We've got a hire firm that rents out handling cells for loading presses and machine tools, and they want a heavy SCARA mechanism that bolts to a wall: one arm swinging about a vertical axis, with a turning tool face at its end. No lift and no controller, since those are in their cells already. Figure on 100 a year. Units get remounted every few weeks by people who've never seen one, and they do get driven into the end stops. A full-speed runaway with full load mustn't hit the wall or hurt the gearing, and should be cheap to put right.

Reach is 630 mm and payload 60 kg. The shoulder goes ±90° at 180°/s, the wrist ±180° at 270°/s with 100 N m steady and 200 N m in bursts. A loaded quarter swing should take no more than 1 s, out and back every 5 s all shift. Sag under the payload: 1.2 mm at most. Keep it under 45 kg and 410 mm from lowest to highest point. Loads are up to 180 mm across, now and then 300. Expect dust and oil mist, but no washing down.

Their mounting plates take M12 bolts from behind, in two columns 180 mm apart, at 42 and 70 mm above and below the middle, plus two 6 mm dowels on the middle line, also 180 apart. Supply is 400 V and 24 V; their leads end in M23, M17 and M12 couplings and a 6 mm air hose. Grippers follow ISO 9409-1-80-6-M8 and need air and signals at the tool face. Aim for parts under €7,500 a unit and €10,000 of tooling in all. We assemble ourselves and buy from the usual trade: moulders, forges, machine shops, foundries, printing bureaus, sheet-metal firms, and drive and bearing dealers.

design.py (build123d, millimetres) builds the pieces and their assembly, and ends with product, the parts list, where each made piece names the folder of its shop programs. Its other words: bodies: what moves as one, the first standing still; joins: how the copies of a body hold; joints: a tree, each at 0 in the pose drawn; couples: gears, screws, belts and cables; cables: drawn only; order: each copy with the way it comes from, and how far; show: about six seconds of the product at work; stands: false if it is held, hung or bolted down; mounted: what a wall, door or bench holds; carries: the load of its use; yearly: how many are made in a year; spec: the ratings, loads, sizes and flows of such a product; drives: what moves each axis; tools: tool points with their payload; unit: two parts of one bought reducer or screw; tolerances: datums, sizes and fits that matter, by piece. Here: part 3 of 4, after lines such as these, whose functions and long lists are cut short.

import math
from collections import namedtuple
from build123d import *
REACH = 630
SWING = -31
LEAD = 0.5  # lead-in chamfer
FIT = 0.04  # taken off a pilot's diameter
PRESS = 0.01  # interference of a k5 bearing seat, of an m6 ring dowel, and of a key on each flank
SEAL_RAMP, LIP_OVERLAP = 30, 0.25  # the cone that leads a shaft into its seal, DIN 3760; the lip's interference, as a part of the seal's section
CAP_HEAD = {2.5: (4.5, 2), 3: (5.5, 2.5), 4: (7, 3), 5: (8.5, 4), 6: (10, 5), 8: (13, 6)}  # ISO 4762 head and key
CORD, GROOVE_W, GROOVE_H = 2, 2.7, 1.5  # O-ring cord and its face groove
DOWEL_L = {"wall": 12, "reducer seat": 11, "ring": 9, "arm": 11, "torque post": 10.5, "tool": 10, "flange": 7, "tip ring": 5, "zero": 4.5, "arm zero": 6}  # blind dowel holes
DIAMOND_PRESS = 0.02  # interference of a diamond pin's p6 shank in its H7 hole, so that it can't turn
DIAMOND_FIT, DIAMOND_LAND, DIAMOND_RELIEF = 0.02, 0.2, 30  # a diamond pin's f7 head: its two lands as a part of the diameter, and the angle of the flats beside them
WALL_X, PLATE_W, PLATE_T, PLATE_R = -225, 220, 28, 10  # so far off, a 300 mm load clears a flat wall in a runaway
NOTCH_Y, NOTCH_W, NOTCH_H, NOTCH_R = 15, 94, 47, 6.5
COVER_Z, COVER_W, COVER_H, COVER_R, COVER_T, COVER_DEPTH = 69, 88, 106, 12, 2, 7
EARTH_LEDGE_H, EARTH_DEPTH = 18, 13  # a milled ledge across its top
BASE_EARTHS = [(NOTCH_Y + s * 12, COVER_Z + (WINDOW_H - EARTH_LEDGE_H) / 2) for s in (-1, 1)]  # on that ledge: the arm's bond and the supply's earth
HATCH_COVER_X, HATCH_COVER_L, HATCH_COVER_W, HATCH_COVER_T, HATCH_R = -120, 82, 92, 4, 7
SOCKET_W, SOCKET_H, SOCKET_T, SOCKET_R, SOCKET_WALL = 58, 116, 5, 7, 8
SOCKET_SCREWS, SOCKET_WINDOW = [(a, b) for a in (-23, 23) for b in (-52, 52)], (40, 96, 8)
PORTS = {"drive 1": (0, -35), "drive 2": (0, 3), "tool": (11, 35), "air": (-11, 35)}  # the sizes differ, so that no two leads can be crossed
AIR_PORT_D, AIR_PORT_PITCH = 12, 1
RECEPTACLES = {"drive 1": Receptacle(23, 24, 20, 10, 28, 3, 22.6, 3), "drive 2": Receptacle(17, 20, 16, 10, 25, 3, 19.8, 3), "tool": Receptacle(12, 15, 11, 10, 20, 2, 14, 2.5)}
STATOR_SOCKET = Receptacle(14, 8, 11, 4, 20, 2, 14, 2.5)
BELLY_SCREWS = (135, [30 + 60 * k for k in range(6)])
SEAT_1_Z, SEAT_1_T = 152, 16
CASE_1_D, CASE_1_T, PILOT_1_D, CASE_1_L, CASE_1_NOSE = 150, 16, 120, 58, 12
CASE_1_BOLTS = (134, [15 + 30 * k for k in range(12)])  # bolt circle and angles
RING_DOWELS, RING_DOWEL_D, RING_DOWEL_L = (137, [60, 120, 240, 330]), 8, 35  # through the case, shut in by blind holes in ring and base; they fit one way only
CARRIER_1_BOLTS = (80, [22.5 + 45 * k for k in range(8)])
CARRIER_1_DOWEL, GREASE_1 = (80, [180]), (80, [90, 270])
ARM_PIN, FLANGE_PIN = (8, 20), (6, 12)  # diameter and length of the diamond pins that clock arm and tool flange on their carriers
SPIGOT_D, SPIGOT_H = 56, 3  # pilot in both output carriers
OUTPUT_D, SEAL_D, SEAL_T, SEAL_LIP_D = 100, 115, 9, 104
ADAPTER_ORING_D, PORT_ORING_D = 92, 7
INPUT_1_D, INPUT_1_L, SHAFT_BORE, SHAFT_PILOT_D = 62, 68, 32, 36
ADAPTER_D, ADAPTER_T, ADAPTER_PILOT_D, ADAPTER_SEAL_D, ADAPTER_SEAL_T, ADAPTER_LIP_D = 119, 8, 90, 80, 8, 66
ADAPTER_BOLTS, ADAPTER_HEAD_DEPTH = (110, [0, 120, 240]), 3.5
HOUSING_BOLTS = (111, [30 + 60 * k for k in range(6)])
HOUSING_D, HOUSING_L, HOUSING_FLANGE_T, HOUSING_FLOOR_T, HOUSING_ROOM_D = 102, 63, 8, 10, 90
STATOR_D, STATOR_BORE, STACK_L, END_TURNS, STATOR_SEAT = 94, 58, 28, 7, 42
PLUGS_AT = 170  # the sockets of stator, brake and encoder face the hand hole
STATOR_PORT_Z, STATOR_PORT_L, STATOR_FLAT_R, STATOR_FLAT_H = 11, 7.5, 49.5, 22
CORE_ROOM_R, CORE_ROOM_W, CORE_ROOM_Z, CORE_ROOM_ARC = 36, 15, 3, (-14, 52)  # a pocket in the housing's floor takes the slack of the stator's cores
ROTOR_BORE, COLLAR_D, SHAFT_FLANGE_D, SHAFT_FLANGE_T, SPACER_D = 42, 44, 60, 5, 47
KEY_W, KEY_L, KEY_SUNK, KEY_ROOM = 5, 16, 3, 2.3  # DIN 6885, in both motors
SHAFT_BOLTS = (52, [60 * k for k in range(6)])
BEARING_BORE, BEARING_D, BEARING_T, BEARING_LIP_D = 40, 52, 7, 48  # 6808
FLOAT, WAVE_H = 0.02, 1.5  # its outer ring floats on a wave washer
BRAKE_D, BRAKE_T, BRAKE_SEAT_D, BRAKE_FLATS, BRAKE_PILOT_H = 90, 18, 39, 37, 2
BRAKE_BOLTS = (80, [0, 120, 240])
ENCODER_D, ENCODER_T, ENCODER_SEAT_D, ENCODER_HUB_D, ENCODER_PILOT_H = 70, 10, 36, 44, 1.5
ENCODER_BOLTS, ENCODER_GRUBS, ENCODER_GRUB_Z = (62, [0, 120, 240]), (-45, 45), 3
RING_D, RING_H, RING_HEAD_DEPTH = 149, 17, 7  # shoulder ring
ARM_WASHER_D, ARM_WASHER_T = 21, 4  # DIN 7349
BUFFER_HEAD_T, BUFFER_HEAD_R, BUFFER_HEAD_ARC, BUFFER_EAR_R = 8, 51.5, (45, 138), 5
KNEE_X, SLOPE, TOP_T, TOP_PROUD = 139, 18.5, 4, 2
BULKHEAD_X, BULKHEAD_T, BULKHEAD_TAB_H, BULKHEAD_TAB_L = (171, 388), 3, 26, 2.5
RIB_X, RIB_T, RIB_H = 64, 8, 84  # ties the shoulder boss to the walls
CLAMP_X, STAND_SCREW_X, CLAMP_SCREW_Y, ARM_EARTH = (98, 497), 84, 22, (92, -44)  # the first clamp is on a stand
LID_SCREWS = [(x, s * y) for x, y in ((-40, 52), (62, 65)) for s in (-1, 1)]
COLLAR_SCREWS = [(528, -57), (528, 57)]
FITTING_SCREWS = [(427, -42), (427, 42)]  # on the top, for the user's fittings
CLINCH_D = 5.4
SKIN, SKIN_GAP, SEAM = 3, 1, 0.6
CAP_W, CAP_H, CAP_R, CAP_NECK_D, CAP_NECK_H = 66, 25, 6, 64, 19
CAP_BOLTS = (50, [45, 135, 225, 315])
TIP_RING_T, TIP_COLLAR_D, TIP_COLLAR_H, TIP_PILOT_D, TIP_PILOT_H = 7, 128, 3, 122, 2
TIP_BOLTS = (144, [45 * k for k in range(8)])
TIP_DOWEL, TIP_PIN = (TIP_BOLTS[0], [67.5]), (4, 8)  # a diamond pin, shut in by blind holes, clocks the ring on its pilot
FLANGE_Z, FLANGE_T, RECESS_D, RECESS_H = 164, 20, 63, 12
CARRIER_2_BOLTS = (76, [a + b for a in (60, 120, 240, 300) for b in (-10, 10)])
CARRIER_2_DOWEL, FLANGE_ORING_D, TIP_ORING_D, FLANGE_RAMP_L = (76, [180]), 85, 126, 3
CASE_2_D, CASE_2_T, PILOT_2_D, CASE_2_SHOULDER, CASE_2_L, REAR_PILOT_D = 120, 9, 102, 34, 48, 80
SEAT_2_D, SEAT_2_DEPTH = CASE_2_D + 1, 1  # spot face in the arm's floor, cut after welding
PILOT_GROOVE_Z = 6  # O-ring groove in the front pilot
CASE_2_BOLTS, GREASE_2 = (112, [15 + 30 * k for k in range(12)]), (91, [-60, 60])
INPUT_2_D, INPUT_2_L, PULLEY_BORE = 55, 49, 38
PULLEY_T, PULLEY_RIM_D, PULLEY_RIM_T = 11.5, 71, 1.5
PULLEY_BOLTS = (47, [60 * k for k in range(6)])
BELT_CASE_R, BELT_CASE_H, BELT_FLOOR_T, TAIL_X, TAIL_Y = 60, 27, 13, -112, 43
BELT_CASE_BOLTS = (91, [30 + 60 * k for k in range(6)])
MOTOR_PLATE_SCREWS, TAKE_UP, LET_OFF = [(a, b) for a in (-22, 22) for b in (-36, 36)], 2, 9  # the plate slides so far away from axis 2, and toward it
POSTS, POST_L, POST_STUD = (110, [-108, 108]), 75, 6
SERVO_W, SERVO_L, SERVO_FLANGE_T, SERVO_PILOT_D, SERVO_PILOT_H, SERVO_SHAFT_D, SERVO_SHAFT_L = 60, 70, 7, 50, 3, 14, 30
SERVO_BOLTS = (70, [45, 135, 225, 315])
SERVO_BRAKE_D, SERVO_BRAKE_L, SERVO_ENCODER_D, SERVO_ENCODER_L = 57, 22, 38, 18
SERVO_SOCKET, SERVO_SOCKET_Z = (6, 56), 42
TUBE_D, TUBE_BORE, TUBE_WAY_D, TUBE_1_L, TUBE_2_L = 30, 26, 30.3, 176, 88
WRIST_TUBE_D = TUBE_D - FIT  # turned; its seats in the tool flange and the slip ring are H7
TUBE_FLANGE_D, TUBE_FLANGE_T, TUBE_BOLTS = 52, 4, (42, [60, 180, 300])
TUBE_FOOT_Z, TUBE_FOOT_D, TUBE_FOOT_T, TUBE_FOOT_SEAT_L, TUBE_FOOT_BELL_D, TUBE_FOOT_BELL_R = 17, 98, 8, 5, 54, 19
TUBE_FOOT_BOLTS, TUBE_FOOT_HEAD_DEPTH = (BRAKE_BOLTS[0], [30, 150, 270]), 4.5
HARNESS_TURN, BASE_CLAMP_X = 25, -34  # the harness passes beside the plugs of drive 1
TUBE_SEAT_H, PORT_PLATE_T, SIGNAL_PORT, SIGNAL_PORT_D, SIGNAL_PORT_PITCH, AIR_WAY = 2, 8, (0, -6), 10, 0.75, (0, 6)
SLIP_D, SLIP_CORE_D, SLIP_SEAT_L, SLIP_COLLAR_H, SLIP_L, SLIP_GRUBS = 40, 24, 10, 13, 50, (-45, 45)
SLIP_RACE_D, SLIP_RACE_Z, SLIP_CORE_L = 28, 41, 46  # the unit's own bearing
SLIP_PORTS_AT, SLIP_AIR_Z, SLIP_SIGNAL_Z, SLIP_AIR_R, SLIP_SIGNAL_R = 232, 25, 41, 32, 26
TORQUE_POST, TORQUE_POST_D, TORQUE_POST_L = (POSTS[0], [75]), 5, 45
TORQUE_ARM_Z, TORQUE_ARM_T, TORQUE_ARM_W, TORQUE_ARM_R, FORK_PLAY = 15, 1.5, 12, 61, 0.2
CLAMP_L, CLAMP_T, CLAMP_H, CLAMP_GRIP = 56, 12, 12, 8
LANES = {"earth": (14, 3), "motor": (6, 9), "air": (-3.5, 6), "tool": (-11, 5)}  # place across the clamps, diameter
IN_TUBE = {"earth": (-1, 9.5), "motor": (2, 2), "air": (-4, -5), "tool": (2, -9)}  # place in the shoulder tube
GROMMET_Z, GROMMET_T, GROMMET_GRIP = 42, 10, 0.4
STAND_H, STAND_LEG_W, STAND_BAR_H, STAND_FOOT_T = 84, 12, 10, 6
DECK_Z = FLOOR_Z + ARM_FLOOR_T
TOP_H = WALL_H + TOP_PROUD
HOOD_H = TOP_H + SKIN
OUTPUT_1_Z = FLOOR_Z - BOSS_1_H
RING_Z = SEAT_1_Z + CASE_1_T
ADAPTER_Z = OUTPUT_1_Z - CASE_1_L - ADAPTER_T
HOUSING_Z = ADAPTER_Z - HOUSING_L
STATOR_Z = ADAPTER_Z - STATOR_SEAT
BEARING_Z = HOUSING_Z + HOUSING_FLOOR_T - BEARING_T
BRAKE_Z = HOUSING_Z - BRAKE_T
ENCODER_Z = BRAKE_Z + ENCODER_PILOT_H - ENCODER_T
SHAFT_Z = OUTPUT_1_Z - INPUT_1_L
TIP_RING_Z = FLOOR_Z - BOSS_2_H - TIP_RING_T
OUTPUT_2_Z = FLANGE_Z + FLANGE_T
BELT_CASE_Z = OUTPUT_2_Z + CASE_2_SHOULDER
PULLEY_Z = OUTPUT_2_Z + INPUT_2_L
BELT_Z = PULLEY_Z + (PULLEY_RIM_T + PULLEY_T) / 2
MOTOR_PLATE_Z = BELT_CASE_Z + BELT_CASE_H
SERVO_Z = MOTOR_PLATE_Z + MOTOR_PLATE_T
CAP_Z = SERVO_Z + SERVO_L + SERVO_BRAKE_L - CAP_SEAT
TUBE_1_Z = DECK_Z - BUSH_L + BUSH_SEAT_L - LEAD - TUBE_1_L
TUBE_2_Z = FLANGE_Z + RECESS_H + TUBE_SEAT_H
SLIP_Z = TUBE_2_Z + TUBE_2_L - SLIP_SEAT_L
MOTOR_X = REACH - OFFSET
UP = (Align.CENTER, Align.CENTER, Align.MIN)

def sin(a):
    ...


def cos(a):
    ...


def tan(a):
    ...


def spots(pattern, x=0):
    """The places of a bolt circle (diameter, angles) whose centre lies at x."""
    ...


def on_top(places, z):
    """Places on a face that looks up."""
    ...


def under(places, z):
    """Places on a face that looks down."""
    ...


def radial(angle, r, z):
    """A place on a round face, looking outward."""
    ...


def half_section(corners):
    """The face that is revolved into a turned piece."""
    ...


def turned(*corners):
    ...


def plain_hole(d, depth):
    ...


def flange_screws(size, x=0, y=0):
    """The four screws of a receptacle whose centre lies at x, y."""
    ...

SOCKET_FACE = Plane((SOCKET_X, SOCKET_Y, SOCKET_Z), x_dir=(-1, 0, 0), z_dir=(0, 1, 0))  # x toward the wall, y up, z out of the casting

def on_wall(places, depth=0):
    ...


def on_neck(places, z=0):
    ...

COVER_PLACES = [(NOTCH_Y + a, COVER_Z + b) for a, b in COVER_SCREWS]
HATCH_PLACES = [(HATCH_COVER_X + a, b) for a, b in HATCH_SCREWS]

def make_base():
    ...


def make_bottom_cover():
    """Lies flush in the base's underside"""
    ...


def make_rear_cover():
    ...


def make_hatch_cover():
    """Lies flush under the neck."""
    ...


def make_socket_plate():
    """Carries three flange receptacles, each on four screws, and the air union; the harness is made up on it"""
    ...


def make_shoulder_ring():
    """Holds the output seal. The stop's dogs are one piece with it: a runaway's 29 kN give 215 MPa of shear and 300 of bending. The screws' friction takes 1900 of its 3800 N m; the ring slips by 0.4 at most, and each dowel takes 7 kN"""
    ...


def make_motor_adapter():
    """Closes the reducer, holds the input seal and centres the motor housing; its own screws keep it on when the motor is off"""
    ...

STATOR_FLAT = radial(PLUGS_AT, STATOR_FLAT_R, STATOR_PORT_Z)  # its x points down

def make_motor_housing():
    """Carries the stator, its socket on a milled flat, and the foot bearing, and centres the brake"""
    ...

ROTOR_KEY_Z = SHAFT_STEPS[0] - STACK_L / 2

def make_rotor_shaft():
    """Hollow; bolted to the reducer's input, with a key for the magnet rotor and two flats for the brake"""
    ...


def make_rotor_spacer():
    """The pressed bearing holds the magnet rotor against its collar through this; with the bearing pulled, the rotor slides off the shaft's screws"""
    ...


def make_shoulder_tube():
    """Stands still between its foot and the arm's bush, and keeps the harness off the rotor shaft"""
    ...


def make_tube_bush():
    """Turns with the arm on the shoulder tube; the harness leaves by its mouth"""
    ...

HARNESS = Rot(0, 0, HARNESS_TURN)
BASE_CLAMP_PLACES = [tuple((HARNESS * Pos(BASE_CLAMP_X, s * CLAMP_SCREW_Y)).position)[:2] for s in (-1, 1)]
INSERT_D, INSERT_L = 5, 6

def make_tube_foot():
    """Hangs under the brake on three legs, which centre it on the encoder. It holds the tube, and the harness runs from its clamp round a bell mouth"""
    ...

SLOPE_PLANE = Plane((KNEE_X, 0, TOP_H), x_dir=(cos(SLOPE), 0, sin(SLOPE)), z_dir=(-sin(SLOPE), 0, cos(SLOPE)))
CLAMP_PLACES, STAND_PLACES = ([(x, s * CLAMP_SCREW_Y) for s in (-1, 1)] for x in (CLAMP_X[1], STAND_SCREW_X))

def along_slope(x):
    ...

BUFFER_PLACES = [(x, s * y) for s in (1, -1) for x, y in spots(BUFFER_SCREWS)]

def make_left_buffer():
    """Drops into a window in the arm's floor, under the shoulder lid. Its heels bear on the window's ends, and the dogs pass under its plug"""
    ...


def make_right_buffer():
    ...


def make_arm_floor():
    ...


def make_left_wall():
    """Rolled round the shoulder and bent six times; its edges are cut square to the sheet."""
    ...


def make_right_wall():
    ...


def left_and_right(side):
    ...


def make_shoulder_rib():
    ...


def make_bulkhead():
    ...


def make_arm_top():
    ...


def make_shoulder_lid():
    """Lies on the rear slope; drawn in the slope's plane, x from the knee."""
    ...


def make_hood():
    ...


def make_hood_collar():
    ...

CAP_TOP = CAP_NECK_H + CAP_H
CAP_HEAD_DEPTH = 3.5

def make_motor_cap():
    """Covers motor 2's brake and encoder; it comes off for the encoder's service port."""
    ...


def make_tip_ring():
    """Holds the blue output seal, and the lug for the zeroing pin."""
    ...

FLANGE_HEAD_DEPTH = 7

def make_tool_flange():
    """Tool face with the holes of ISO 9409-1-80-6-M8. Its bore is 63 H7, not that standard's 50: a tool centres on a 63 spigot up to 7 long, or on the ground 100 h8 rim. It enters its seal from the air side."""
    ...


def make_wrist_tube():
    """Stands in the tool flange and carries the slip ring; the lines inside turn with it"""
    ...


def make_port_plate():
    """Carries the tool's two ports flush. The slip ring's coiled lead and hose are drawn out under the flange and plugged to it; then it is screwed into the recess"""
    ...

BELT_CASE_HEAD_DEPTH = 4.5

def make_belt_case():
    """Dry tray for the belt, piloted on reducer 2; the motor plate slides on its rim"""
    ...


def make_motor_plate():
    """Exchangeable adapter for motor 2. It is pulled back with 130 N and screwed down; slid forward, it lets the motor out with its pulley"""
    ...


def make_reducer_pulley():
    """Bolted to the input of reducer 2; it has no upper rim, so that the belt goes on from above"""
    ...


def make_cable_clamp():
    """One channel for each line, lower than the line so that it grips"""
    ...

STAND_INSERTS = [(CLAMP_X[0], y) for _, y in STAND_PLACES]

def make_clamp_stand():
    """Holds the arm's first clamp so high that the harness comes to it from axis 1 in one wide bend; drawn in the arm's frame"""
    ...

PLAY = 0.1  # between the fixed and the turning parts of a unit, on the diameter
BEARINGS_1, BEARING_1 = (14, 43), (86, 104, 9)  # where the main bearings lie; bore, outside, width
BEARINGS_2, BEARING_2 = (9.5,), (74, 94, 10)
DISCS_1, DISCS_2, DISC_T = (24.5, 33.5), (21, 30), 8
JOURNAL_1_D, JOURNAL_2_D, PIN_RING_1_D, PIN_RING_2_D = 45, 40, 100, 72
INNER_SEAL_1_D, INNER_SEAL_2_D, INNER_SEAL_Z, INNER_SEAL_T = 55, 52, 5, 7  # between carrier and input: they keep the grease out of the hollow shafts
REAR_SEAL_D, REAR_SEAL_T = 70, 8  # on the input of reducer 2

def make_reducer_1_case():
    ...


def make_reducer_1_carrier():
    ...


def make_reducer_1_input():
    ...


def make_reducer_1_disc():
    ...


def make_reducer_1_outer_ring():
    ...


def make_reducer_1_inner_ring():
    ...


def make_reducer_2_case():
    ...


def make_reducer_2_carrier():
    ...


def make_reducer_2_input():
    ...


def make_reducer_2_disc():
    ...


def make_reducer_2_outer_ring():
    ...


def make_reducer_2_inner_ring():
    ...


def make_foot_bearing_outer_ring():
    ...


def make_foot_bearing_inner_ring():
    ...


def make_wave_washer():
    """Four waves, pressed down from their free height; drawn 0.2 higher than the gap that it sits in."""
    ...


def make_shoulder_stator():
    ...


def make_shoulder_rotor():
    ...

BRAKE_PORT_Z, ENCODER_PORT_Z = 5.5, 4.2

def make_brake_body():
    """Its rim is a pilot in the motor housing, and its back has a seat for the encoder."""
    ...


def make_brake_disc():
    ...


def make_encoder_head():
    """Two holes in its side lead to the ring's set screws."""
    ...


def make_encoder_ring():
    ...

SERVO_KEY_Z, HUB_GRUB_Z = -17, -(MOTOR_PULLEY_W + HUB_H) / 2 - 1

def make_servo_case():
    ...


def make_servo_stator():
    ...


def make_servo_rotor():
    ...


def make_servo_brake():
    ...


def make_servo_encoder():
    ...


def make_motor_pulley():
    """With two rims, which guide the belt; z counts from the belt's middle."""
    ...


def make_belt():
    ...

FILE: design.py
def make_slip_ring_rotor():
    """Its collar is a close fit on the wrist tube; a coiled hose and a coiled lead hang from its underside."""
    with BuildPart() as rotor:
        revolve(half_section([(TUBE_D, 0, LEAD), (SLIP_D, 0, LEAD), (SLIP_D, SLIP_COLLAR_H), (SLIP_CORE_D, SLIP_COLLAR_H), (SLIP_CORE_D, SLIP_RACE_Z), (SLIP_RACE_D, SLIP_RACE_Z),
                              (SLIP_RACE_D, SLIP_CORE_L), (0, SLIP_CORE_L), (0, SLIP_SEAT_L), (TUBE_D, SLIP_SEAT_L)]), Axis.Z)
        with Locations([radial(a, SLIP_D / 2, SLIP_SEAT_L / 2) for a in SLIP_GRUBS]):
            plain_hole(4, (SLIP_D - TUBE_D) / 2 + 1)
    return rotor.part


def make_slip_ring_stator():
    """With a push-in air port and a keyed socket. It rides on its rotor: the fork of its torque arm only keeps it from turning, and floats on the post."""
    way, race, low, ledge, top = SLIP_CORE_D + PLAY, SLIP_RACE_D + PLAY, SLIP_COLLAR_H + PLAY, SLIP_RACE_Z - PLAY, SLIP_CORE_L + PLAY
    with BuildPart() as stator:
        with BuildSketch(Plane.XY.offset(TORQUE_ARM_Z)):
            with Locations(Rot(0, 0, TORQUE_POST[1][0])):
                with Locations((SLIP_D / 2 - 3, 0)):
                    Rectangle(TORQUE_ARM_R - SLIP_D / 2 + 3, TORQUE_ARM_W, align=(Align.MIN, Align.CENTER))
                SlotCenterPoint((TORQUE_ARM_R, 0), (TORQUE_POST[0] / 2 - 3, 0), TORQUE_POST_D + FORK_PLAY, mode=Mode.SUBTRACT)
        extrude(amount=TORQUE_ARM_T)
        revolve(half_section([(way, low), (SLIP_D, low), (SLIP_D, SLIP_L, 1), (0, SLIP_L), (0, top), (race, top), (race, ledge), (way, ledge)]), Axis.Z)
        for z, r, d in ((SLIP_AIR_Z, SLIP_AIR_R, 10), (SLIP_SIGNAL_Z, SLIP_SIGNAL_R, 15)):
            with Locations(radial(SLIP_PORTS_AT, SLIP_D / 2 - 3, z)):
                Cylinder(d / 2, r - SLIP_D / 2 + 3, align=UP)
        with Locations(radial(SLIP_PORTS_AT, SLIP_AIR_R, SLIP_AIR_Z)):
            plain_hole(LANES["air"][1], 13)
        with Locations(radial(SLIP_PORTS_AT, SLIP_SIGNAL_R, SLIP_SIGNAL_Z)):
            keyed_pocket(PLUG_NOSE_D)
    return stator.part


def make_key():
    """DIN 6885 A."""
    with BuildPart() as key:
        with BuildSketch(Plane.YZ):
            SlotOverall(KEY_L, KEY_W, rotation=90)
        extrude(amount=KEY_W)
    return key.part


def shaft_seal(shaft, outside, width):
    """DIN 3760; its closed back is at z = 0, and its lip is drawn at its free size, smaller than the shaft."""
    w = (outside - shaft) / 2
    return turned((shaft + 1, 0), (outside, 0, 0.3), (outside, width, 0.3), (outside - 0.5 * w, width), (outside - 0.5 * w, 0.3 * width), (shaft + 0.6 * w, 0.3 * width),
                  (shaft + 0.6 * w, 0.85 * width), (shaft, 0.85 * width), (shaft - LIP_OVERLAP * w, 0.7 * width), (shaft, 0.5 * width))


def make_output_seal():
    return shaft_seal(OUTPUT_D, SEAL_D, SEAL_T)


def make_input_seal():
    return shaft_seal(INPUT_1_D, ADAPTER_SEAL_D, ADAPTER_SEAL_T)


def make_reducer_1_inner_seal():
    return shaft_seal(JOURNAL_1_D, INNER_SEAL_1_D, INNER_SEAL_T)


def make_reducer_2_inner_seal():
    return shaft_seal(JOURNAL_2_D, INNER_SEAL_2_D, INNER_SEAL_T)


def make_reducer_2_rear_seal():
    return shaft_seal(INPUT_2_D, REAR_SEAL_D, REAR_SEAL_T)


def make_cap_seal():
    """V-ring, stretched on the motor cap's neck; its lip lies on hood and collar."""
    d = CAP_NECK_D
    return turned((d, 1.5), (d + 5, 1.5), (d + 14, 0), (d + 15, 0.6), (d + 8, 3), (d + 10, 7), (d, 7))


def make_oring(bore_d):
    with BuildPart() as ring:
        Torus((bore_d + CORD) / 2, CORD / 2)
    return ring.part


PLUG_NOSE_D, SIGNAL_NOSE_D, BRAKE_NOSE_D, PLUG_NOSE_L = 10, 5.5, 4.5, 5
FLANGE_COUPLING_D, COUPLING_L, FLANGE_SOCKET_L = 8, 8, 6  # the couplings' threads all have a pitch of 1
PLUG_L, TOOL_PLUG_L, SMALL_PLUG_L = 22, 14, 12


def keyed_pocket(nose):
    """Cuts the pocket for a plug's nose, with its keyway, at the current places."""
    plain_hole(nose, PLUG_NOSE_L)
    Box(0.6 * nose, 0.2 * nose, PLUG_NOSE_L, align=(Align.MIN, Align.CENTER, Align.MAX), mode=Mode.SUBTRACT)


def receptacle(size):
    """Square flange, barrel and spigot; crimp contacts snap in from behind."""
    spigot = size.hole - 2 * PLAY
    with BuildPart() as body:
        with BuildSketch():
            RectangleRounded(size.flange, size.flange, 2.5)
            with Locations(flange_screws(size)):
                Circle(size.screw / 2 + PLAY, mode=Mode.SUBTRACT)
        extrude(amount=size.flange_t)
        revolve(half_section([(0, -size.back), (spigot, -size.back, LEAD), (spigot, 0), (size.barrel, 0), (size.barrel, size.length, LEAD), (0, size.length)]), Axis.Z)
    return body.part


def cable_plug(body, length, nose):
    with BuildPart() as plug:
        revolve(half_section([(0, -PLUG_NOSE_L + 0.2), (nose, -PLUG_NOSE_L + 0.2, LEAD), (nose, 0), (body, 0), (body, length, body / 9), (0, length)]), Axis.Z)
        Box(0.6 * nose - 0.1, 0.2 * nose - 0.1, PLUG_NOSE_L - 1, align=(Align.MIN, Align.CENTER, Align.MAX))
    return plug.part


def make_base_socket(port):
    """It stands proud, with a male thread for the cable's coupling nut round a keyed well."""
    size = RECEPTACLES[port]
    well, depth = size.barrel - 3.5, 0.6 * size.length
    with BuildPart() as socket:
        add(receptacle(size))
        with Locations((0, 0, size.length)):
            plain_hole(well, depth)
        with Locations((0, well / 2, size.length - depth)):
            Box(0.12 * well, 0.2 * well, depth - 1, align=UP)
    return socket.part


def make_flange_socket():
    """Screwed in from inside with threadlocker, flush outside, where an M8 plug's coupling screw goes into its well. It takes a plug on each side."""
    through, thread, body = PORT_PLATE_T, SIGNAL_PORT_D, SIGNAL_PORT_D + 2
    well, core, face = COUPLING_L - through, 0.7 * FLANGE_COUPLING_D, 1 - through
    with BuildPart() as socket:
        revolve(half_section([(FLANGE_COUPLING_D, -through), (thread, -through, 0.3), (thread, 0), (body, 0), (body, FLANGE_SOCKET_L, LEAD), (0, FLANGE_SOCKET_L), (0, face), (core, face), (core, well),
                              (FLANGE_COUPLING_D, well)]), Axis.Z)
        with Locations((core / 2, 0, face)):
            Box(0.2 * core, 0.2 * core, well - face, align=UP, mode=Mode.SUBTRACT)
        with Locations((0, 0, FLANGE_SOCKET_L)):
            keyed_pocket(SIGNAL_NOSE_D)
    return socket.part


def make_stator_socket():
    """The stator's cores and its thermistor's lead reach 40 mm out of the housing and are snapped into it there. It is pushed home without turning, and its four screws go in."""
    with BuildPart() as socket:
        add(receptacle(STATOR_SOCKET))
        with Locations((0, 0, STATOR_SOCKET.length)):
            keyed_pocket(PLUG_NOSE_D)
    return socket.part


def make_motor_plug():
    return cable_plug(18, PLUG_L, PLUG_NOSE_D)


def make_tool_plug():
    return cable_plug(14, TOOL_PLUG_L, PLUG_NOSE_D)


def make_signal_plug():
    return cable_plug(8, SMALL_PLUG_L, SIGNAL_NOSE_D)


def make_brake_plug():
    return cable_plug(8, SMALL_PLUG_L, BRAKE_NOSE_D)


UNION_L, FITTING_L, COIL_HOSE_D = 22, 14, 4  # lengths over the faces that they are screwed into


def make_air_port():
    return turned((6, -SOCKET_T), (AIR_PORT_D, -SOCKET_T, LEAD), (AIR_PORT_D, 0), (15, 0), (15, 4), (12, 4), (12, UNION_L, LEAD), (6, UNION_L), (6, 9.5), (4, 9.5), (4, 7.5), (6, 7.5))

def make_flange_air_port():
    """Screwed in from inside by its inner hexagon; the outer half of the M5 thread is the tool's."""
    return turned((2.6, -3.5), (5, -3.5, 0.4), (5, 0), (8, 0), (8, FITTING_L, LEAD), (COIL_HOSE_D, FITTING_L), (COIL_HOSE_D, 1.5), (2.6, 1.5))


def make_harness_grommet():
    """Slit to each hole, laid round the lines and pushed up into the shoulder tube, where it grips them: the bend under it stands still. Drawn at its free size."""
    d = TUBE_BORE + 2 * GROMMET_GRIP
    with BuildPart() as grommet:
        revolve(half_section([(0, 0), (d, 0), (d, GROMMET_T, 1), (0, GROMMET_T)]), Axis.Z)
        for line, place in IN_TUBE.items():
            with Locations((*place, GROMMET_T)):
                plain_hole(LANES[line][1], GROMMET_T)
    return grommet.part


LUG_T, LUG_L, LOCK_T = 0.8, 16, 0.5


def make_earth_lug():
    with BuildPart() as lug:
        with BuildSketch():
            Circle(4)
            Rectangle(LUG_L, 4, align=(Align.MIN, Align.CENTER))
            Circle(2.15, mode=Mode.SUBTRACT)
        extrude(amount=LUG_T)
        with Locations(Pos(LUG_L - 4, 0, 2.4) * Rot(0, 90, 0)):
            Cylinder(2.2, 8)
    return lug.part


def make_post(length):
    """Hexagon spacer, male and female."""
    with BuildPart() as post:
        with BuildSketch():
            RegularPolygon(3.5, 6, major_radius=False)
        extrude(amount=length)
        revolve(half_section([(0, 0), (0, -POST_STUD), (4, -POST_STUD, 0.4), (4, 0)]), Axis.Z)
        with Locations((0, 0, length)):
            plain_hole(4, 10)
    return post.part


# ---- Standard fasteners
def with_socket(corners, key, top, depth):
    with BuildPart() as screw:
        revolve(half_section(corners) if isinstance(corners, list) else corners, Axis.Z)
        with BuildSketch(Plane.XY.offset(top)):
            RegularPolygon(key / 2, 6, major_radius=False)
        extrude(amount=-depth, mode=Mode.SUBTRACT)
    return screw.part


def make_cap_screw(m, length):
    head, key = CAP_HEAD[m]
    return with_socket([(0, -length), (m, -length, min(0.12 * m, 0.6)), (m, 0), (head, 0), (head, m, 0.09 * m), (0, m)], key, m, 0.55 * m)


def make_button_screw(length):
    """M4."""
    with BuildSketch(Plane.XZ) as section:
        with BuildLine():
            Polyline((1.55, 2.2), (0, 2.2), (0, -length), (1.55, -length), (2, 0.48 - length), (2, 0), (3.8, 0), (3.8, 0.33))
            RadiusArc((3.8, 0.33), (1.55, 2.2), -4.5)
        make_face()
    return with_socket(section.sketch, 2.5, 2.2, 1.3)


def make_countersunk_screw(m, length):
    return with_socket([(0, -length), (m, -length, 0.1 * m), (m, -0.62 * m), (2.24 * m, 0), (0, 0)], (m + 1) / 2, 0, 0.45 * m)


def make_set_screw(m, length):
    return with_socket([(0, -length), (m, -length, min(0.12 * m, 0.6)), (m, 0), (0, 0)], m / 2, 0, 0.39 * length)


def make_dowel(d, length):
    return turned((0, 0), (d, 0, d / 10), (d, length, d / 10), (0, length))


def make_diamond_pin(d, length):
    """Its round half, under z = 0, is pressed in. The head bears on two lands that face along the pilot's rim, so it clocks the joint and leaves the centring to the pilot"""
    half, land, lead = length / 2, DIAMOND_LAND * d / 2, d / 10
    with BuildPart() as pin:
        revolve(half_section([(0, -half), (d + DIAMOND_PRESS, -half, lead), (d + DIAMOND_PRESS, 0), (d - DIAMOND_FIT, 0), (d - DIAMOND_FIT, half, lead), (0, half)]), Axis.Z)
        with BuildSketch():
            Circle(d)
            add(left_and_right([(land, -d / 2), (land + d / 2 * tan(DIAMOND_RELIEF), 0), (land, d / 2)]), mode=Mode.SUBTRACT)
        extrude(amount=half, mode=Mode.SUBTRACT)
    return pin.part


def make_washer(bore_d, outside, thickness):
    return turned((bore_d, 0), (outside, 0), (outside, thickness), (bore_d, thickness))


def make_insert():
    return turned((4, -INSERT_L), (INSERT_D, -INSERT_L), (INSERT_D, 0), (4, 0))


def make_clinch_nut():
    return turned((4, -0.9), (CLINCH_D, -0.9), (CLINCH_D, 0), (7.9, 0), (7.9, 2), (4, 2))


# ---- Assembly
ARM = Rot(0, 0, SWING)  # the arm's frame
DECK = ARM * Pos(0, 0, DECK_Z)
WRIST = ARM * Pos(REACH, 0, 0)
MOTOR = ARM * Pos(MOTOR_X, 0, 0)
SLOPED = DECK * Location(SLOPE_PLANE)
FLIP = Rot(180, 0, 0)
REDUCER_1 = Pos(0, 0, OUTPUT_1_Z) * FLIP
REDUCER_2 = WRIST * Pos(0, 0, OUTPUT_2_Z)
SLIP_RING = WRIST * Pos(0, 0, SLIP_Z)
PORT_PLATE = WRIST * Pos(0, 0, FLANGE_Z + RECESS_H)
PORT_TOP = PORT_PLATE_T - TUBE_FLANGE_T
SOCKETS = dict(zip(PORTS, on_neck(PORTS.values(), SOCKET_T)))
SQUEEZE = GROOVE_H / 2  # an O-ring's middle, under the face that its groove is cut in
EARTHS = [*(place * Rot(0, 0, 180) for place in on_wall(BASE_EARTHS, EARTH_DEPTH)), DECK * Pos(*ARM_EARTH)]  # the base's lugs point down
# Radius and height of the faces that drive 1's plugs sit on
STATOR_PLUG, BRAKE_PLUG, ENCODER_PLUG = (STATOR_FLAT_R + STATOR_SOCKET.length, HOUSING_Z + STATOR_PORT_Z), (BRAKE_D / 2, BRAKE_Z + BRAKE_PORT_Z), (ENCODER_D / 2, ENCODER_Z + ENCODER_PORT_Z)
WASHER_T = 0.8
LID_PLACES = [(along_slope(x), y) for x, y in LID_SCREWS]


def level(z):
    return Pos(0, 0, z)


def on_flange(size):
    return on_top(flange_screws(size), size.flange_t)


if __name__ == "__main__":
    screw = {size: make_cap_screw(*size) for size in ((2.5, 6), (3, 8), (3, 10), (3, 12), (3, 16), (3, 25), (4, 6), (4, 12), (4, 14), (4, 16), (4, 20), (4, 25), (5, 12), (5, 16), (5, 20), (6, 35), (8, 30))}
    button = {length: make_button_screw(length) for length in (8, 10, 12)}
    sunk = {size: make_countersunk_screw(*size) for size in ((3, 10), (4, 10), (4, 12))}
    grub = {size: make_set_screw(*size) for size in ((3, 4), (4, 5), (6, 6))}
    arm_washer, lock_washer, washer = make_washer(8.4, ARM_WASHER_D, ARM_WASHER_T), make_washer(4.3, 8, LOCK_T), make_washer(4.3, 9, WASHER_T)
    bulkhead, clamp, post, lug, clinch, insert, key = make_bulkhead(), make_cable_clamp(), make_post(POST_L), make_earth_lug(), make_clinch_nut(), make_insert(), make_key()
    disc_1, outer_1, inner_1, disc_2 = make_reducer_1_disc(), make_reducer_1_outer_ring(), make_reducer_1_inner_ring(), make_reducer_2_disc()
    output_seal, port_oring, motor_plug, signal_plug = make_output_seal(), make_oring(PORT_ORING_D), make_motor_plug(), make_signal_plug()
    ring_dowel = make_dowel(RING_DOWEL_D + PRESS, RING_DOWEL_L)
    assembly = Compound(children=[
        level(0) * make_base(),  # Base-1
        Pos(WALL_X + COVER_DEPTH - COVER_T, NOTCH_Y, COVER_Z) * Rot(0, 90, 90) * make_rear_cover(),  # Rear cover-1
        *[p * button[8] for p in on_wall(COVER_PLACES, COVER_DEPTH - COVER_T)],  # Rear cover screw
        Pos(HATCH_COVER_X, 0, 0) * make_hatch_cover(),  # Hatch cover-1
        *[p * sunk[4, 12] for p in under(HATCH_PLACES, 0)],  # Hatch cover screw
        Location(SOCKET_FACE) * make_socket_plate(),  # Socket plate-1
        *[p * sunk[4, 12] for p in on_neck(SOCKET_SCREWS, SOCKET_T)],  # Socket plate screw
        SOCKETS["drive 1"] * make_base_socket("drive 1"),  # Motor socket-1
        SOCKETS["drive 2"] * make_base_socket("drive 2"),  # Servo socket-1
        SOCKETS["tool"] * make_base_socket("tool"),  # Tool socket-1
        *[SOCKETS[port] * p * screw[3, 8] for port in ("drive 1", "drive 2") for p in on_flange(RECEPTACLES[port])],  # Motor socket screw
        *[SOCKETS["tool"] * p * screw[2.5, 6] for p in on_flange(RECEPTACLES["tool"])],  # Small socket screw
        SOCKETS["air"] * make_air_port(),  # Air port-1
        level(0) * make_bottom_cover(),  # Bottom cover-1
        *[p * sunk[4, 10] for p in under(spots(BELLY_SCREWS), 0)],  # Bottom cover screw
        *[p * lock_washer for p in EARTHS],  # Earth washer
        *[p * level(LOCK_T) * lug for p in EARTHS],  # Earth lug
        *[p * level(LOCK_T + LUG_T) * screw[4, 6] for p in EARTHS],  # Earth screw

        REDUCER_1 * make_reducer_1_case(),  # Reducer 1 case-1
        ARM * REDUCER_1 * make_reducer_1_carrier(),  # Reducer 1 carrier-1
        REDUCER_1 * make_reducer_1_input(),  # Reducer 1 input-1
        *[ARM * REDUCER_1 * level(z) * Rot(0, 0, 180 * k) * disc_1 for k, z in enumerate(DISCS_1)],  # Reducer 1 disc
        *[REDUCER_1 * level(z) * outer_1 for z in BEARINGS_1],  # Reducer 1 outer ring
        *[REDUCER_1 * level(z) * inner_1 for z in BEARINGS_1],  # Reducer 1 inner ring
        REDUCER_1 * level(INNER_SEAL_Z) * make_reducer_1_inner_seal(),  # Reducer 1 inner seal-1
        level(RING_Z) * make_shoulder_ring(),  # Shoulder ring-1
        *[p * ring_dowel for p in on_top(spots(RING_DOWELS), SEAT_1_Z - DOWEL_L["reducer seat"] + LEAD)],  # Ring dowel
        *[p * screw[6, 35] for p in on_top(spots(CASE_1_BOLTS), RING_Z + RING_H - RING_HEAD_DEPTH)],  # Reducer 1 screw
        level(RING_Z + RING_H) * FLIP * output_seal,  # Output seal-1
        level(RING_Z + SQUEEZE) * make_oring(PILOT_1_D),  # Shoulder O-ring-1
        level(ADAPTER_Z) * make_motor_adapter(),  # Motor adapter-1
        *[p * screw[3, 12] for p in under(spots(ADAPTER_BOLTS), ADAPTER_Z + ADAPTER_HEAD_DEPTH)],  # Adapter screw
        level(ADAPTER_Z + ADAPTER_T + SPIGOT_H - ADAPTER_SEAL_T) * make_input_seal(),  # Input seal-1
        level(ADAPTER_Z + ADAPTER_T - SQUEEZE) * make_oring(ADAPTER_ORING_D),  # Adapter O-ring-1
        level(HOUSING_Z) * make_motor_housing(),  # Motor housing-1
        level(HOUSING_Z) * STATOR_FLAT * make_stator_socket(),  # Stator socket-1
        *[level(HOUSING_Z) * STATOR_FLAT * p * screw[2.5, 6] for p in on_flange(STATOR_SOCKET)],  # Small socket screw
        radial(PLUGS_AT, *STATOR_PLUG) * motor_plug,  # Motor plug-1
        level(BEARING_Z - WAVE_H) * make_wave_washer(),  # Wave washer-1
        *[p * screw[4, 25] for p in under(spots(HOUSING_BOLTS), ADAPTER_Z - HOUSING_FLANGE_T)],  # Housing screw
        level(STATOR_Z) * make_shoulder_stator(),  # Shoulder stator-1
        level(STATOR_Z) * make_shoulder_rotor(),  # Shoulder rotor-1
        level(SHAFT_Z) * make_rotor_shaft(),  # Rotor shaft-1
        *[p * screw[4, 12] for p in under(spots(SHAFT_BOLTS), SHAFT_Z - SHAFT_FLANGE_T)],  # Rotor shaft screw
        Pos(ROTOR_BORE / 2 - KEY_SUNK, 0, SHAFT_Z + ROTOR_KEY_Z) * key,  # Key-1
        level(BEARING_Z + BEARING_T) * make_rotor_spacer(),  # Rotor spacer-1
        level(BEARING_Z) * make_foot_bearing_outer_ring(),  # Foot bearing outer ring-1
        level(BEARING_Z) * make_foot_bearing_inner_ring(),  # Foot bearing inner ring-1
        level(BRAKE_Z) * make_brake_body(),  # Brake body-1
        level(BRAKE_Z) * make_brake_disc(),  # Brake disc-1
        *[p * screw[4, 25] for p in under(spots(BRAKE_BOLTS), BRAKE_Z)],  # Brake screw
        radial(PLUGS_AT, *BRAKE_PLUG) * make_brake_plug(),  # Brake plug-1
        level(ENCODER_Z) * make_encoder_head(),  # Encoder head-1
        level(ENCODER_Z) * make_encoder_ring(),  # Encoder ring-1
        *[p * screw[3, 16] for p in under(spots(ENCODER_BOLTS), ENCODER_Z)],  # Encoder screw
        *[radial(a, (ENCODER_SEAT_D - FIT) / 2 + 4, ENCODER_Z + ENCODER_GRUB_Z) * grub[3, 4] for a in ENCODER_GRUBS],  # Encoder ring screw
        radial(PLUGS_AT, *ENCODER_PLUG) * signal_plug,  # Signal plug-1
        level(TUBE_FOOT_Z) * make_tube_foot(),  # Tube foot-1
        *[p * insert for p in under(BASE_CLAMP_PLACES, TUBE_FOOT_Z)],  # Insert
        *[p * screw[4, 25] for p in under(spots(TUBE_FOOT_BOLTS), TUBE_FOOT_Z + TUBE_FOOT_HEAD_DEPTH)],  # Tube foot screw
        level(TUBE_1_Z) * make_shoulder_tube(),  # Shoulder tube-1
        HARNESS * level(GROMMET_Z) * make_harness_grommet(),  # Harness grommet-1
        HARNESS * Pos(BASE_CLAMP_X, 0, TUBE_FOOT_Z) * Rot(0, 180, 0) * clamp,  # Cable clamp-1
        *[p * screw[4, 14] for p in under(BASE_CLAMP_PLACES, TUBE_FOOT_Z - CLAMP_GRIP)],  # Clamp screw

        DECK * make_arm_floor(),  # Arm floor-1
        DECK * make_left_wall(),  # Left wall-1
        DECK * make_right_wall(),  # Right wall-1
        *[DECK * Pos(x - BULKHEAD_T / 2, 0, 0) * Rot(0, 90, 90) * bulkhead for x in BULKHEAD_X],  # Bulkhead
        DECK * Pos(RIB_X - RIB_T / 2, 0, 0) * Rot(0, 90, 90) * make_shoulder_rib(),  # Shoulder rib-1
        DECK * make_arm_top(),  # Arm top-1
        *[SLOPED * p * clinch for p in under(LID_PLACES, -TOP_T)],  # Clinch nut
        *[DECK * p * clinch for p in under(COLLAR_SCREWS + FITTING_SCREWS, TOP_H - TOP_T)],  # Clinch nut
        *[DECK * p * button[8] for p in on_top(FITTING_SCREWS, TOP_H)],  # Fitting screw
        *[DECK * p * arm_washer for p in on_top(spots(CARRIER_1_BOLTS), 0)],  # Arm washer
        *[DECK * p * screw[8, 30] for p in on_top(spots(CARRIER_1_BOLTS), ARM_WASHER_T)],  # Arm screw
        ARM * Pos(*spots(CARRIER_1_DOWEL)[0], OUTPUT_1_Z) * FLIP * make_diamond_pin(*ARM_PIN),  # Arm dowel-1
        *[ARM * p * port_oring for p in on_top(spots(GREASE_1), OUTPUT_1_Z + SQUEEZE)],  # Port O-ring
        *[DECK * p * grub[6, 6] for p in on_top(spots(GREASE_1), 0)],  # Grease plug
        DECK * make_left_buffer(),  # Left buffer-1
        DECK * make_right_buffer(),  # Right buffer-1
        *[DECK * p * screw[4, 16] for p in on_top(BUFFER_PLACES, BUFFER_HEAD_T)],  # Buffer screw
        DECK * make_tube_bush(),  # Tube bush-1
        *[DECK * p * screw[3, 10] for p in on_top(spots(TUBE_BOLTS), TUBE_FLANGE_T)],  # Tube screw
        DECK * make_clamp_stand(),  # Clamp stand-1
        *[DECK * p * insert for p in on_top(STAND_INSERTS, STAND_H)],  # Insert
        *[DECK * p * screw[4, 12] for p in on_top(STAND_PLACES, STAND_FOOT_T)],  # Stand screw
        *[DECK * Pos(x, 0, z) * clamp for x, z in zip(CLAMP_X, (STAND_H, 0))],  # Cable clamp
        *[DECK * p * screw[4, 14] for p in on_top(STAND_INSERTS, STAND_H + CLAMP_GRIP) + on_top(CLAMP_PLACES, CLAMP_GRIP)],  # Clamp screw
        SLOPED * make_shoulder_lid(),  # Shoulder lid-1
        *[SLOPED * p * button[10] for p in on_top(LID_PLACES, SKIN)],  # Cover screw

        REDUCER_2 * make_reducer_2_case(),  # Reducer 2 case-1
        REDUCER_2 * make_reducer_2_carrier(),  # Reducer 2 carrier-1
        REDUCER_2 * make_reducer_2_input(),  # Reducer 2 input-1
        *[REDUCER_2 * level(z) * Rot(0, 0, 180 * k) * disc_2 for k, z in enumerate(DISCS_2)],  # Reducer 2 disc
        REDUCER_2 * level(BEARINGS_2[0]) * make_reducer_2_outer_ring(),  # Reducer 2 outer ring-1
        REDUCER_2 * level(BEARINGS_2[0]) * make_reducer_2_inner_ring(),  # Reducer 2 inner ring-1
        REDUCER_2 * level(INNER_SEAL_Z) * make_reducer_2_inner_seal(),  # Reducer 2 inner seal-1
        REDUCER_2 * level(CASE_2_L) * FLIP * make_reducer_2_rear_seal(),  # Reducer 2 rear seal-1
        *[REDUCER_2 * p * grub[6, 6] for p in on_top(spots(GREASE_2), CASE_2_SHOULDER)],  # Grease plug
        *[WRIST * p * screw[5, 20] for p in on_top(spots(CASE_2_BOLTS), DECK_Z - SEAT_2_DEPTH + CASE_2_T)],  # Reducer 2 screw
        REDUCER_2 * level(PILOT_GROOVE_Z + GROOVE_W / 2) * make_oring(PILOT_2_D - 2 * GROOVE_H),  # Pilot O-ring-1
        WRIST * level(TIP_RING_Z) * make_tip_ring(),  # Tip ring-1
        WRIST * level(TIP_RING_Z + TIP_RING_T + SQUEEZE) * make_oring(TIP_ORING_D),  # Tip O-ring-1
        WRIST * Pos(*spots(TIP_DOWEL)[0], TIP_RING_Z + TIP_RING_T) * Rot(0, 0, TIP_DOWEL[1][0]) * FLIP * make_diamond_pin(*TIP_PIN),  # Tip dowel-1
        *[WRIST * p * screw[5, 16] for p in under(spots(TIP_BOLTS), TIP_RING_Z)],  # Tip ring screw
        WRIST * level(TIP_RING_Z - TIP_COLLAR_H) * output_seal,  # Output seal-2
        WRIST * level(FLANGE_Z) * make_tool_flange(),  # Tool flange-1
        *[WRIST * p * screw[5, 20] for p in under(spots(CARRIER_2_BOLTS), FLANGE_Z + FLANGE_HEAD_DEPTH)],  # Flange screw
        WRIST * Pos(*spots(CARRIER_2_DOWEL)[0], OUTPUT_2_Z) * make_diamond_pin(*FLANGE_PIN),  # Flange dowel-1
        WRIST * level(OUTPUT_2_Z - SQUEEZE) * make_oring(FLANGE_ORING_D),  # Flange O-ring-1
        WRIST * level(TUBE_2_Z) * make_wrist_tube(),  # Wrist tube-1
        PORT_PLATE * make_port_plate(),  # Port plate-1
        *[PORT_PLATE * p * sunk[3, 10] for p in under(spots(TUBE_BOLTS), -TUBE_FLANGE_T)],  # Port plate screw
        PORT_PLATE * Pos(*SIGNAL_PORT, PORT_TOP) * make_flange_socket(),  # Flange socket-1
        PORT_PLATE * Pos(*SIGNAL_PORT, PORT_TOP + FLANGE_SOCKET_L) * signal_plug,  # Signal plug-2
        PORT_PLATE * Pos(*AIR_WAY, PORT_TOP) * make_flange_air_port(),  # Flange air port-1
        SLIP_RING * make_slip_ring_rotor(),  # Slip ring rotor-1
        SLIP_RING * make_slip_ring_stator(),  # Slip ring stator-1
        *[SLIP_RING * radial(a, WRIST_TUBE_D / 2 + 5, SLIP_SEAT_L / 2) * grub[4, 5] for a in SLIP_GRUBS],  # Slip ring screw
        SLIP_RING * radial(SLIP_PORTS_AT, SLIP_SIGNAL_R, SLIP_SIGNAL_Z) * make_tool_plug(),  # Tool plug-1
        WRIST * Pos(*spots(TORQUE_POST)[0], MOTOR_PLATE_Z - DOWEL_L["torque post"] + LEAD) * make_dowel(TORQUE_POST_D, TORQUE_POST_L),  # Torque post-1
        WRIST * level(BELT_CASE_Z) * make_belt_case(),  # Belt case-1
        *[WRIST * p * screw[4, 16] for p in on_top(spots(BELT_CASE_BOLTS), BELT_CASE_Z + BELT_FLOOR_T - BELT_CASE_HEAD_DEPTH)],  # Belt case screw
        WRIST * level(PULLEY_Z) * make_reducer_pulley(),  # Reducer pulley-1
        *[WRIST * p * screw[4, 20] for p in on_top(spots(PULLEY_BOLTS), PULLEY_Z + PULLEY_T)],  # Pulley screw
        WRIST * level(BELT_Z) * make_belt(),  # Belt-1
        MOTOR * level(MOTOR_PLATE_Z) * make_motor_plate(),  # Motor plate-1
        *[MOTOR * p * washer for p in on_top(MOTOR_PLATE_SCREWS, SERVO_Z)],  # Motor plate washer
        *[MOTOR * p * screw[4, 14] for p in on_top(MOTOR_PLATE_SCREWS, SERVO_Z + WASHER_T)],  # Motor plate screw
        MOTOR * level(SERVO_Z) * make_servo_case(),  # Servo case-1
        MOTOR * level(SERVO_Z) * make_servo_stator(),  # Servo stator-1
        MOTOR * level(SERVO_Z) * make_servo_rotor(),  # Servo rotor-1
        MOTOR * level(SERVO_Z + SERVO_L) * make_servo_brake(),  # Servo brake-1
        MOTOR * level(SERVO_Z + SERVO_L + SERVO_BRAKE_L) * make_servo_encoder(),  # Servo encoder-1
        *[MOTOR * p * screw[5, 12] for p in on_top(spots(SERVO_BOLTS), SERVO_Z + SERVO_FLANGE_T)],  # Servo screw
        MOTOR * Pos(*SERVO_SOCKET, SERVO_Z + SERVO_SOCKET_Z) * FLIP * motor_plug,  # Motor plug-2
        MOTOR * Pos(SERVO_SHAFT_D / 2 - KEY_SUNK, 0, SERVO_Z + SERVO_KEY_Z) * key,  # Key-2
        MOTOR * level(BELT_Z) * make_motor_pulley(),  # Motor pulley-1
        MOTOR * radial(0, SERVO_SHAFT_D / 2 - KEY_SUNK + KEY_W + 5, BELT_Z + HUB_GRUB_Z) * grub[4, 5],  # Motor pulley screw-1
        *[WRIST * p * post for p in on_top(spots(POSTS), MOTOR_PLATE_Z)],  # Hood post
        DECK * make_hood(),  # Hood-1
        *[DECK * p * button[12] for p in on_top(spots(POSTS, REACH), HOOD_H)],  # Hood screw
        DECK * make_hood_collar(),  # Hood collar-1
        *[DECK * p * button[10] for p in on_top(COLLAR_SCREWS, HOOD_H)],  # Cover screw
        MOTOR * level(CAP_Z) * make_motor_cap(),  # Motor cap-1
        MOTOR * level(DECK_Z + HOOD_H) * make_cap_seal(),  # Cap seal-1
        *[MOTOR * p * screw[3, 25] for p in on_top(spots(CAP_BOLTS), CAP_Z + CAP_TOP - CAP_HEAD_DEPTH)],  # Cap screw
    ])


# ---- Harness
def point(place):
    return [round(v, 2) for v in place.position]


def way(x, y, z):
    """A direction of the arm's frame."""
    return point(ARM * Pos(x, y, z))

def laid(body, frame, radius, *corners):
    """Points and directions along straight runs between the corners, joined by bends of this radius."""
    points = [(frame * Pos(*c)).position for c in corners]
    ways = [(b - a).normalized() for a, b in zip(points, points[1:])]
    marks = [(points[0], ways[0])]
    for p, a, b in zip(points[1:], ways, ways[1:]):
        half = a.get_angle(b) / 2
        start, inward = p - a * radius * tan(half), (b - a * a.dot(b)).normalized()
        steps = math.ceil(half / 15)
        for t in (2 * half * k / steps for k in range(steps + 1)):
            marks.append((start + a * radius * sin(t) + inward * radius * (1 - cos(t)), a * cos(t) + inward * sin(t)))
    marks.append((points[-1], ways[-1]))
    marks = [m for k, m in enumerate(marks) if k == 0 or (m[0] - marks[k - 1][0]).length > 0.5]
    return [[body, [round(v, 2) for v in p], [round(v, 3) for v in t]] for p, t in marks]


def traced(body, frame, curve, count):
    """Points and directions along a curve, which is given from 0 to 1."""
    at = lambda t: (frame * Pos(*curve(t))).position
    return [[body, [round(v, 2) for v in at(t)], [round(v, 3) for v in (at(t + 0.001) - at(t - 0.001)).normalized()]] for t in (k / count for k in range(count + 1))]


BEND, TWIST_BEND = 28, 90  # three diameters of the thickest line where the harness lies still, ten where it twists
WORLD, PLUG_PLANE = Pos(0, 0, 0), Rot(0, 0, PLUGS_AT)
WIRE_H, DESCENT_X = LOCK_T + 2.4, 134


def through_shoulder(line, radius, start, drop, arm_radius, descent_x, arm_corners):
    """Over and down at drop, under the tube's foot and through its clamp, and up into the grommet; free up the tube and round to the clamp on the stand; then down into the arm."""
    (lane, d), (x, y) = LANES[line], IN_TUBE[line]
    low, high, near, far = TUBE_FOOT_Z - d / 2, DECK_Z + STAND_H + d / 2, CLAMP_X[0] - CLAMP_T / 2, CLAMP_X[0] + CLAMP_T / 2
    in_base = lambda along, z: point(HARNESS * Pos(along, lane, z))
    into = laid("base", WORLD, radius, *start, in_base(drop, start[-1][2]), in_base(drop, low), in_base(BASE_CLAMP_X, low))
    rise = laid("base", HARNESS, radius, (BASE_CLAMP_X + CLAMP_T / 2, lane, low), (x, y, low), (x, y, GROMMET_Z + GROMMET_T))
    twist = [["base", point(Rot(0, 0, (HARNESS_TURN + SWING) / 2) * Pos(x, y, (GROMMET_Z + DECK_Z) / 2)), [0, 0, 1]]]
    sweep = laid("arm", ARM, TWIST_BEND, (x, y, OUTPUT_1_Z), (x, y, high), (near, lane, high))
    return into + rise[1:] + twist + sweep + laid("arm", ARM, arm_radius, (far, lane, high), (descent_x, lane, high), *arm_corners)


def behind(port, run, dx=0, dz=0):
    """Out of a socket's back, so far straight into the base."""
    back = RECEPTACLES[port].back if port in RECEPTACLES else SOCKET_T
    return [point(SOCKETS[port] * Pos(dx, dz, -back - y)) for y in (0, run)]


def down_from(earth, z):
    """Out of a lug in the hand hole."""
    x, y, top = point(earth * Pos(LUG_L, 0, WIRE_H))
    return [(x, y, top), (x, y, z)]


def to_plug(start, plug, length, radius):
    """From drive 1's socket across the base, and in to a plug."""
    at = lambda r: point(PLUG_PLANE * Pos(r, 0, plug[1]))
    return laid("base", WORLD, radius, *start, at(start[0][0] / cos(PLUGS_AT)), at(plug[0] + length))


def stator_core(k):
    """One of three, 65 to 75 mm long: from the socket along the inner side of the housing's pocket, back along its outer side, and up into the winding."""
    z, inner, outer = HOUSING_Z + CORE_ROOM_Z + 1.1 + 2.3 * k, CORE_ROOM_R - 6.2, CORE_ROOM_R + 6.4
    turn, rise, contact = CORE_ROOM_ARC[1] - 4, 24 + 5 * k, STATOR_PLUG[1] + 2.3 * (k - 1.5)
    at = lambda r, a, height=z: (r * cos(a), r * sin(a), height)
    return laid("base", PLUG_PLANE, 6, at(STATOR_FLAT_R - STATOR_SOCKET.back, 0, contact), at(outer - 1, 0, contact), at(inner, 0), at(inner + 1, turn / 2), at(inner, turn), at(outer, turn - 3.5),
                at(outer, rise), at(outer - 1, rise - 12, STATOR_Z - END_TURNS))


def thermistor_lead():
    """The pair in one sleeve, as long as the cores: from the socket in a loop on the housing's floor, away from their pocket, and up into the winding."""
    z, inner, outer, across = HOUSING_Z + HOUSING_FLOOR_T + 1, CORE_ROOM_R - 5, CORE_ROOM_R + 6, -2.5
    at = lambda r, a, height=z: (r * cos(a), -r * sin(a), height)
    return laid("base", PLUG_PLANE, 5, (STATOR_FLAT_R - STATOR_SOCKET.back, across, z), (inner, across, z), at(inner + 1, 30), at(inner, 55), at(outer, 52), at(outer, 30), at(outer - 1, 18, STATOR_Z - END_TURNS))


def to_slip_ring(line, turn_x, riser_r, port_r, port_z):
    """Along the arm's floor through the last clamp, up beside the belt case, and in to a port."""
    lane, d = LANES[line]
    at = lambda r, z: (*spots((2 * r, [SLIP_PORTS_AT]), REACH)[0], z)
    return [(DESCENT_X, lane, DECK_Z + d / 2), (turn_x, lane, DECK_Z + d / 2), at(riser_r, DECK_Z + d / 2), at(riser_r, SLIP_Z + port_z), at(port_r, SLIP_Z + port_z)]


def coil(port, foot):
    """A set coil of one and a half turns in the wrist tube, from a port of the port plate up to the slip ring. It has 55 mm of slack or more; 40 bring its end 10 mm under the tool face."""
    def curve(t):
        r0, turned_by = math.hypot(*port), 2 * t * t if t < 0.5 else 1 - 2 * (1 - t) ** 2
        r, angle = r0 + (COIL_R - r0) * sin(90 * min(3 * t, 1)) ** 2, math.degrees(math.atan2(*port[::-1])) + 540 * turned_by
        return r * cos(angle), r * sin(angle), foot + (SLIP_Z + SLIP_SEAT_L - foot) * t
    return traced("flange", WRIST, curve, 30)


SERVO_PLUG = (MOTOR_X + SERVO_SOCKET[0], SERVO_SOCKET[1])
MOTOR_DECK, PORTS_Z, COIL_R = DECK_Z + LANES["motor"][1] / 2, FLANGE_Z + RECESS_H + PORT_TOP, 10.7
MOTOR_Y, EARTH_Y, EARTH_X = LANES["motor"][0], LANES["earth"][0], 118
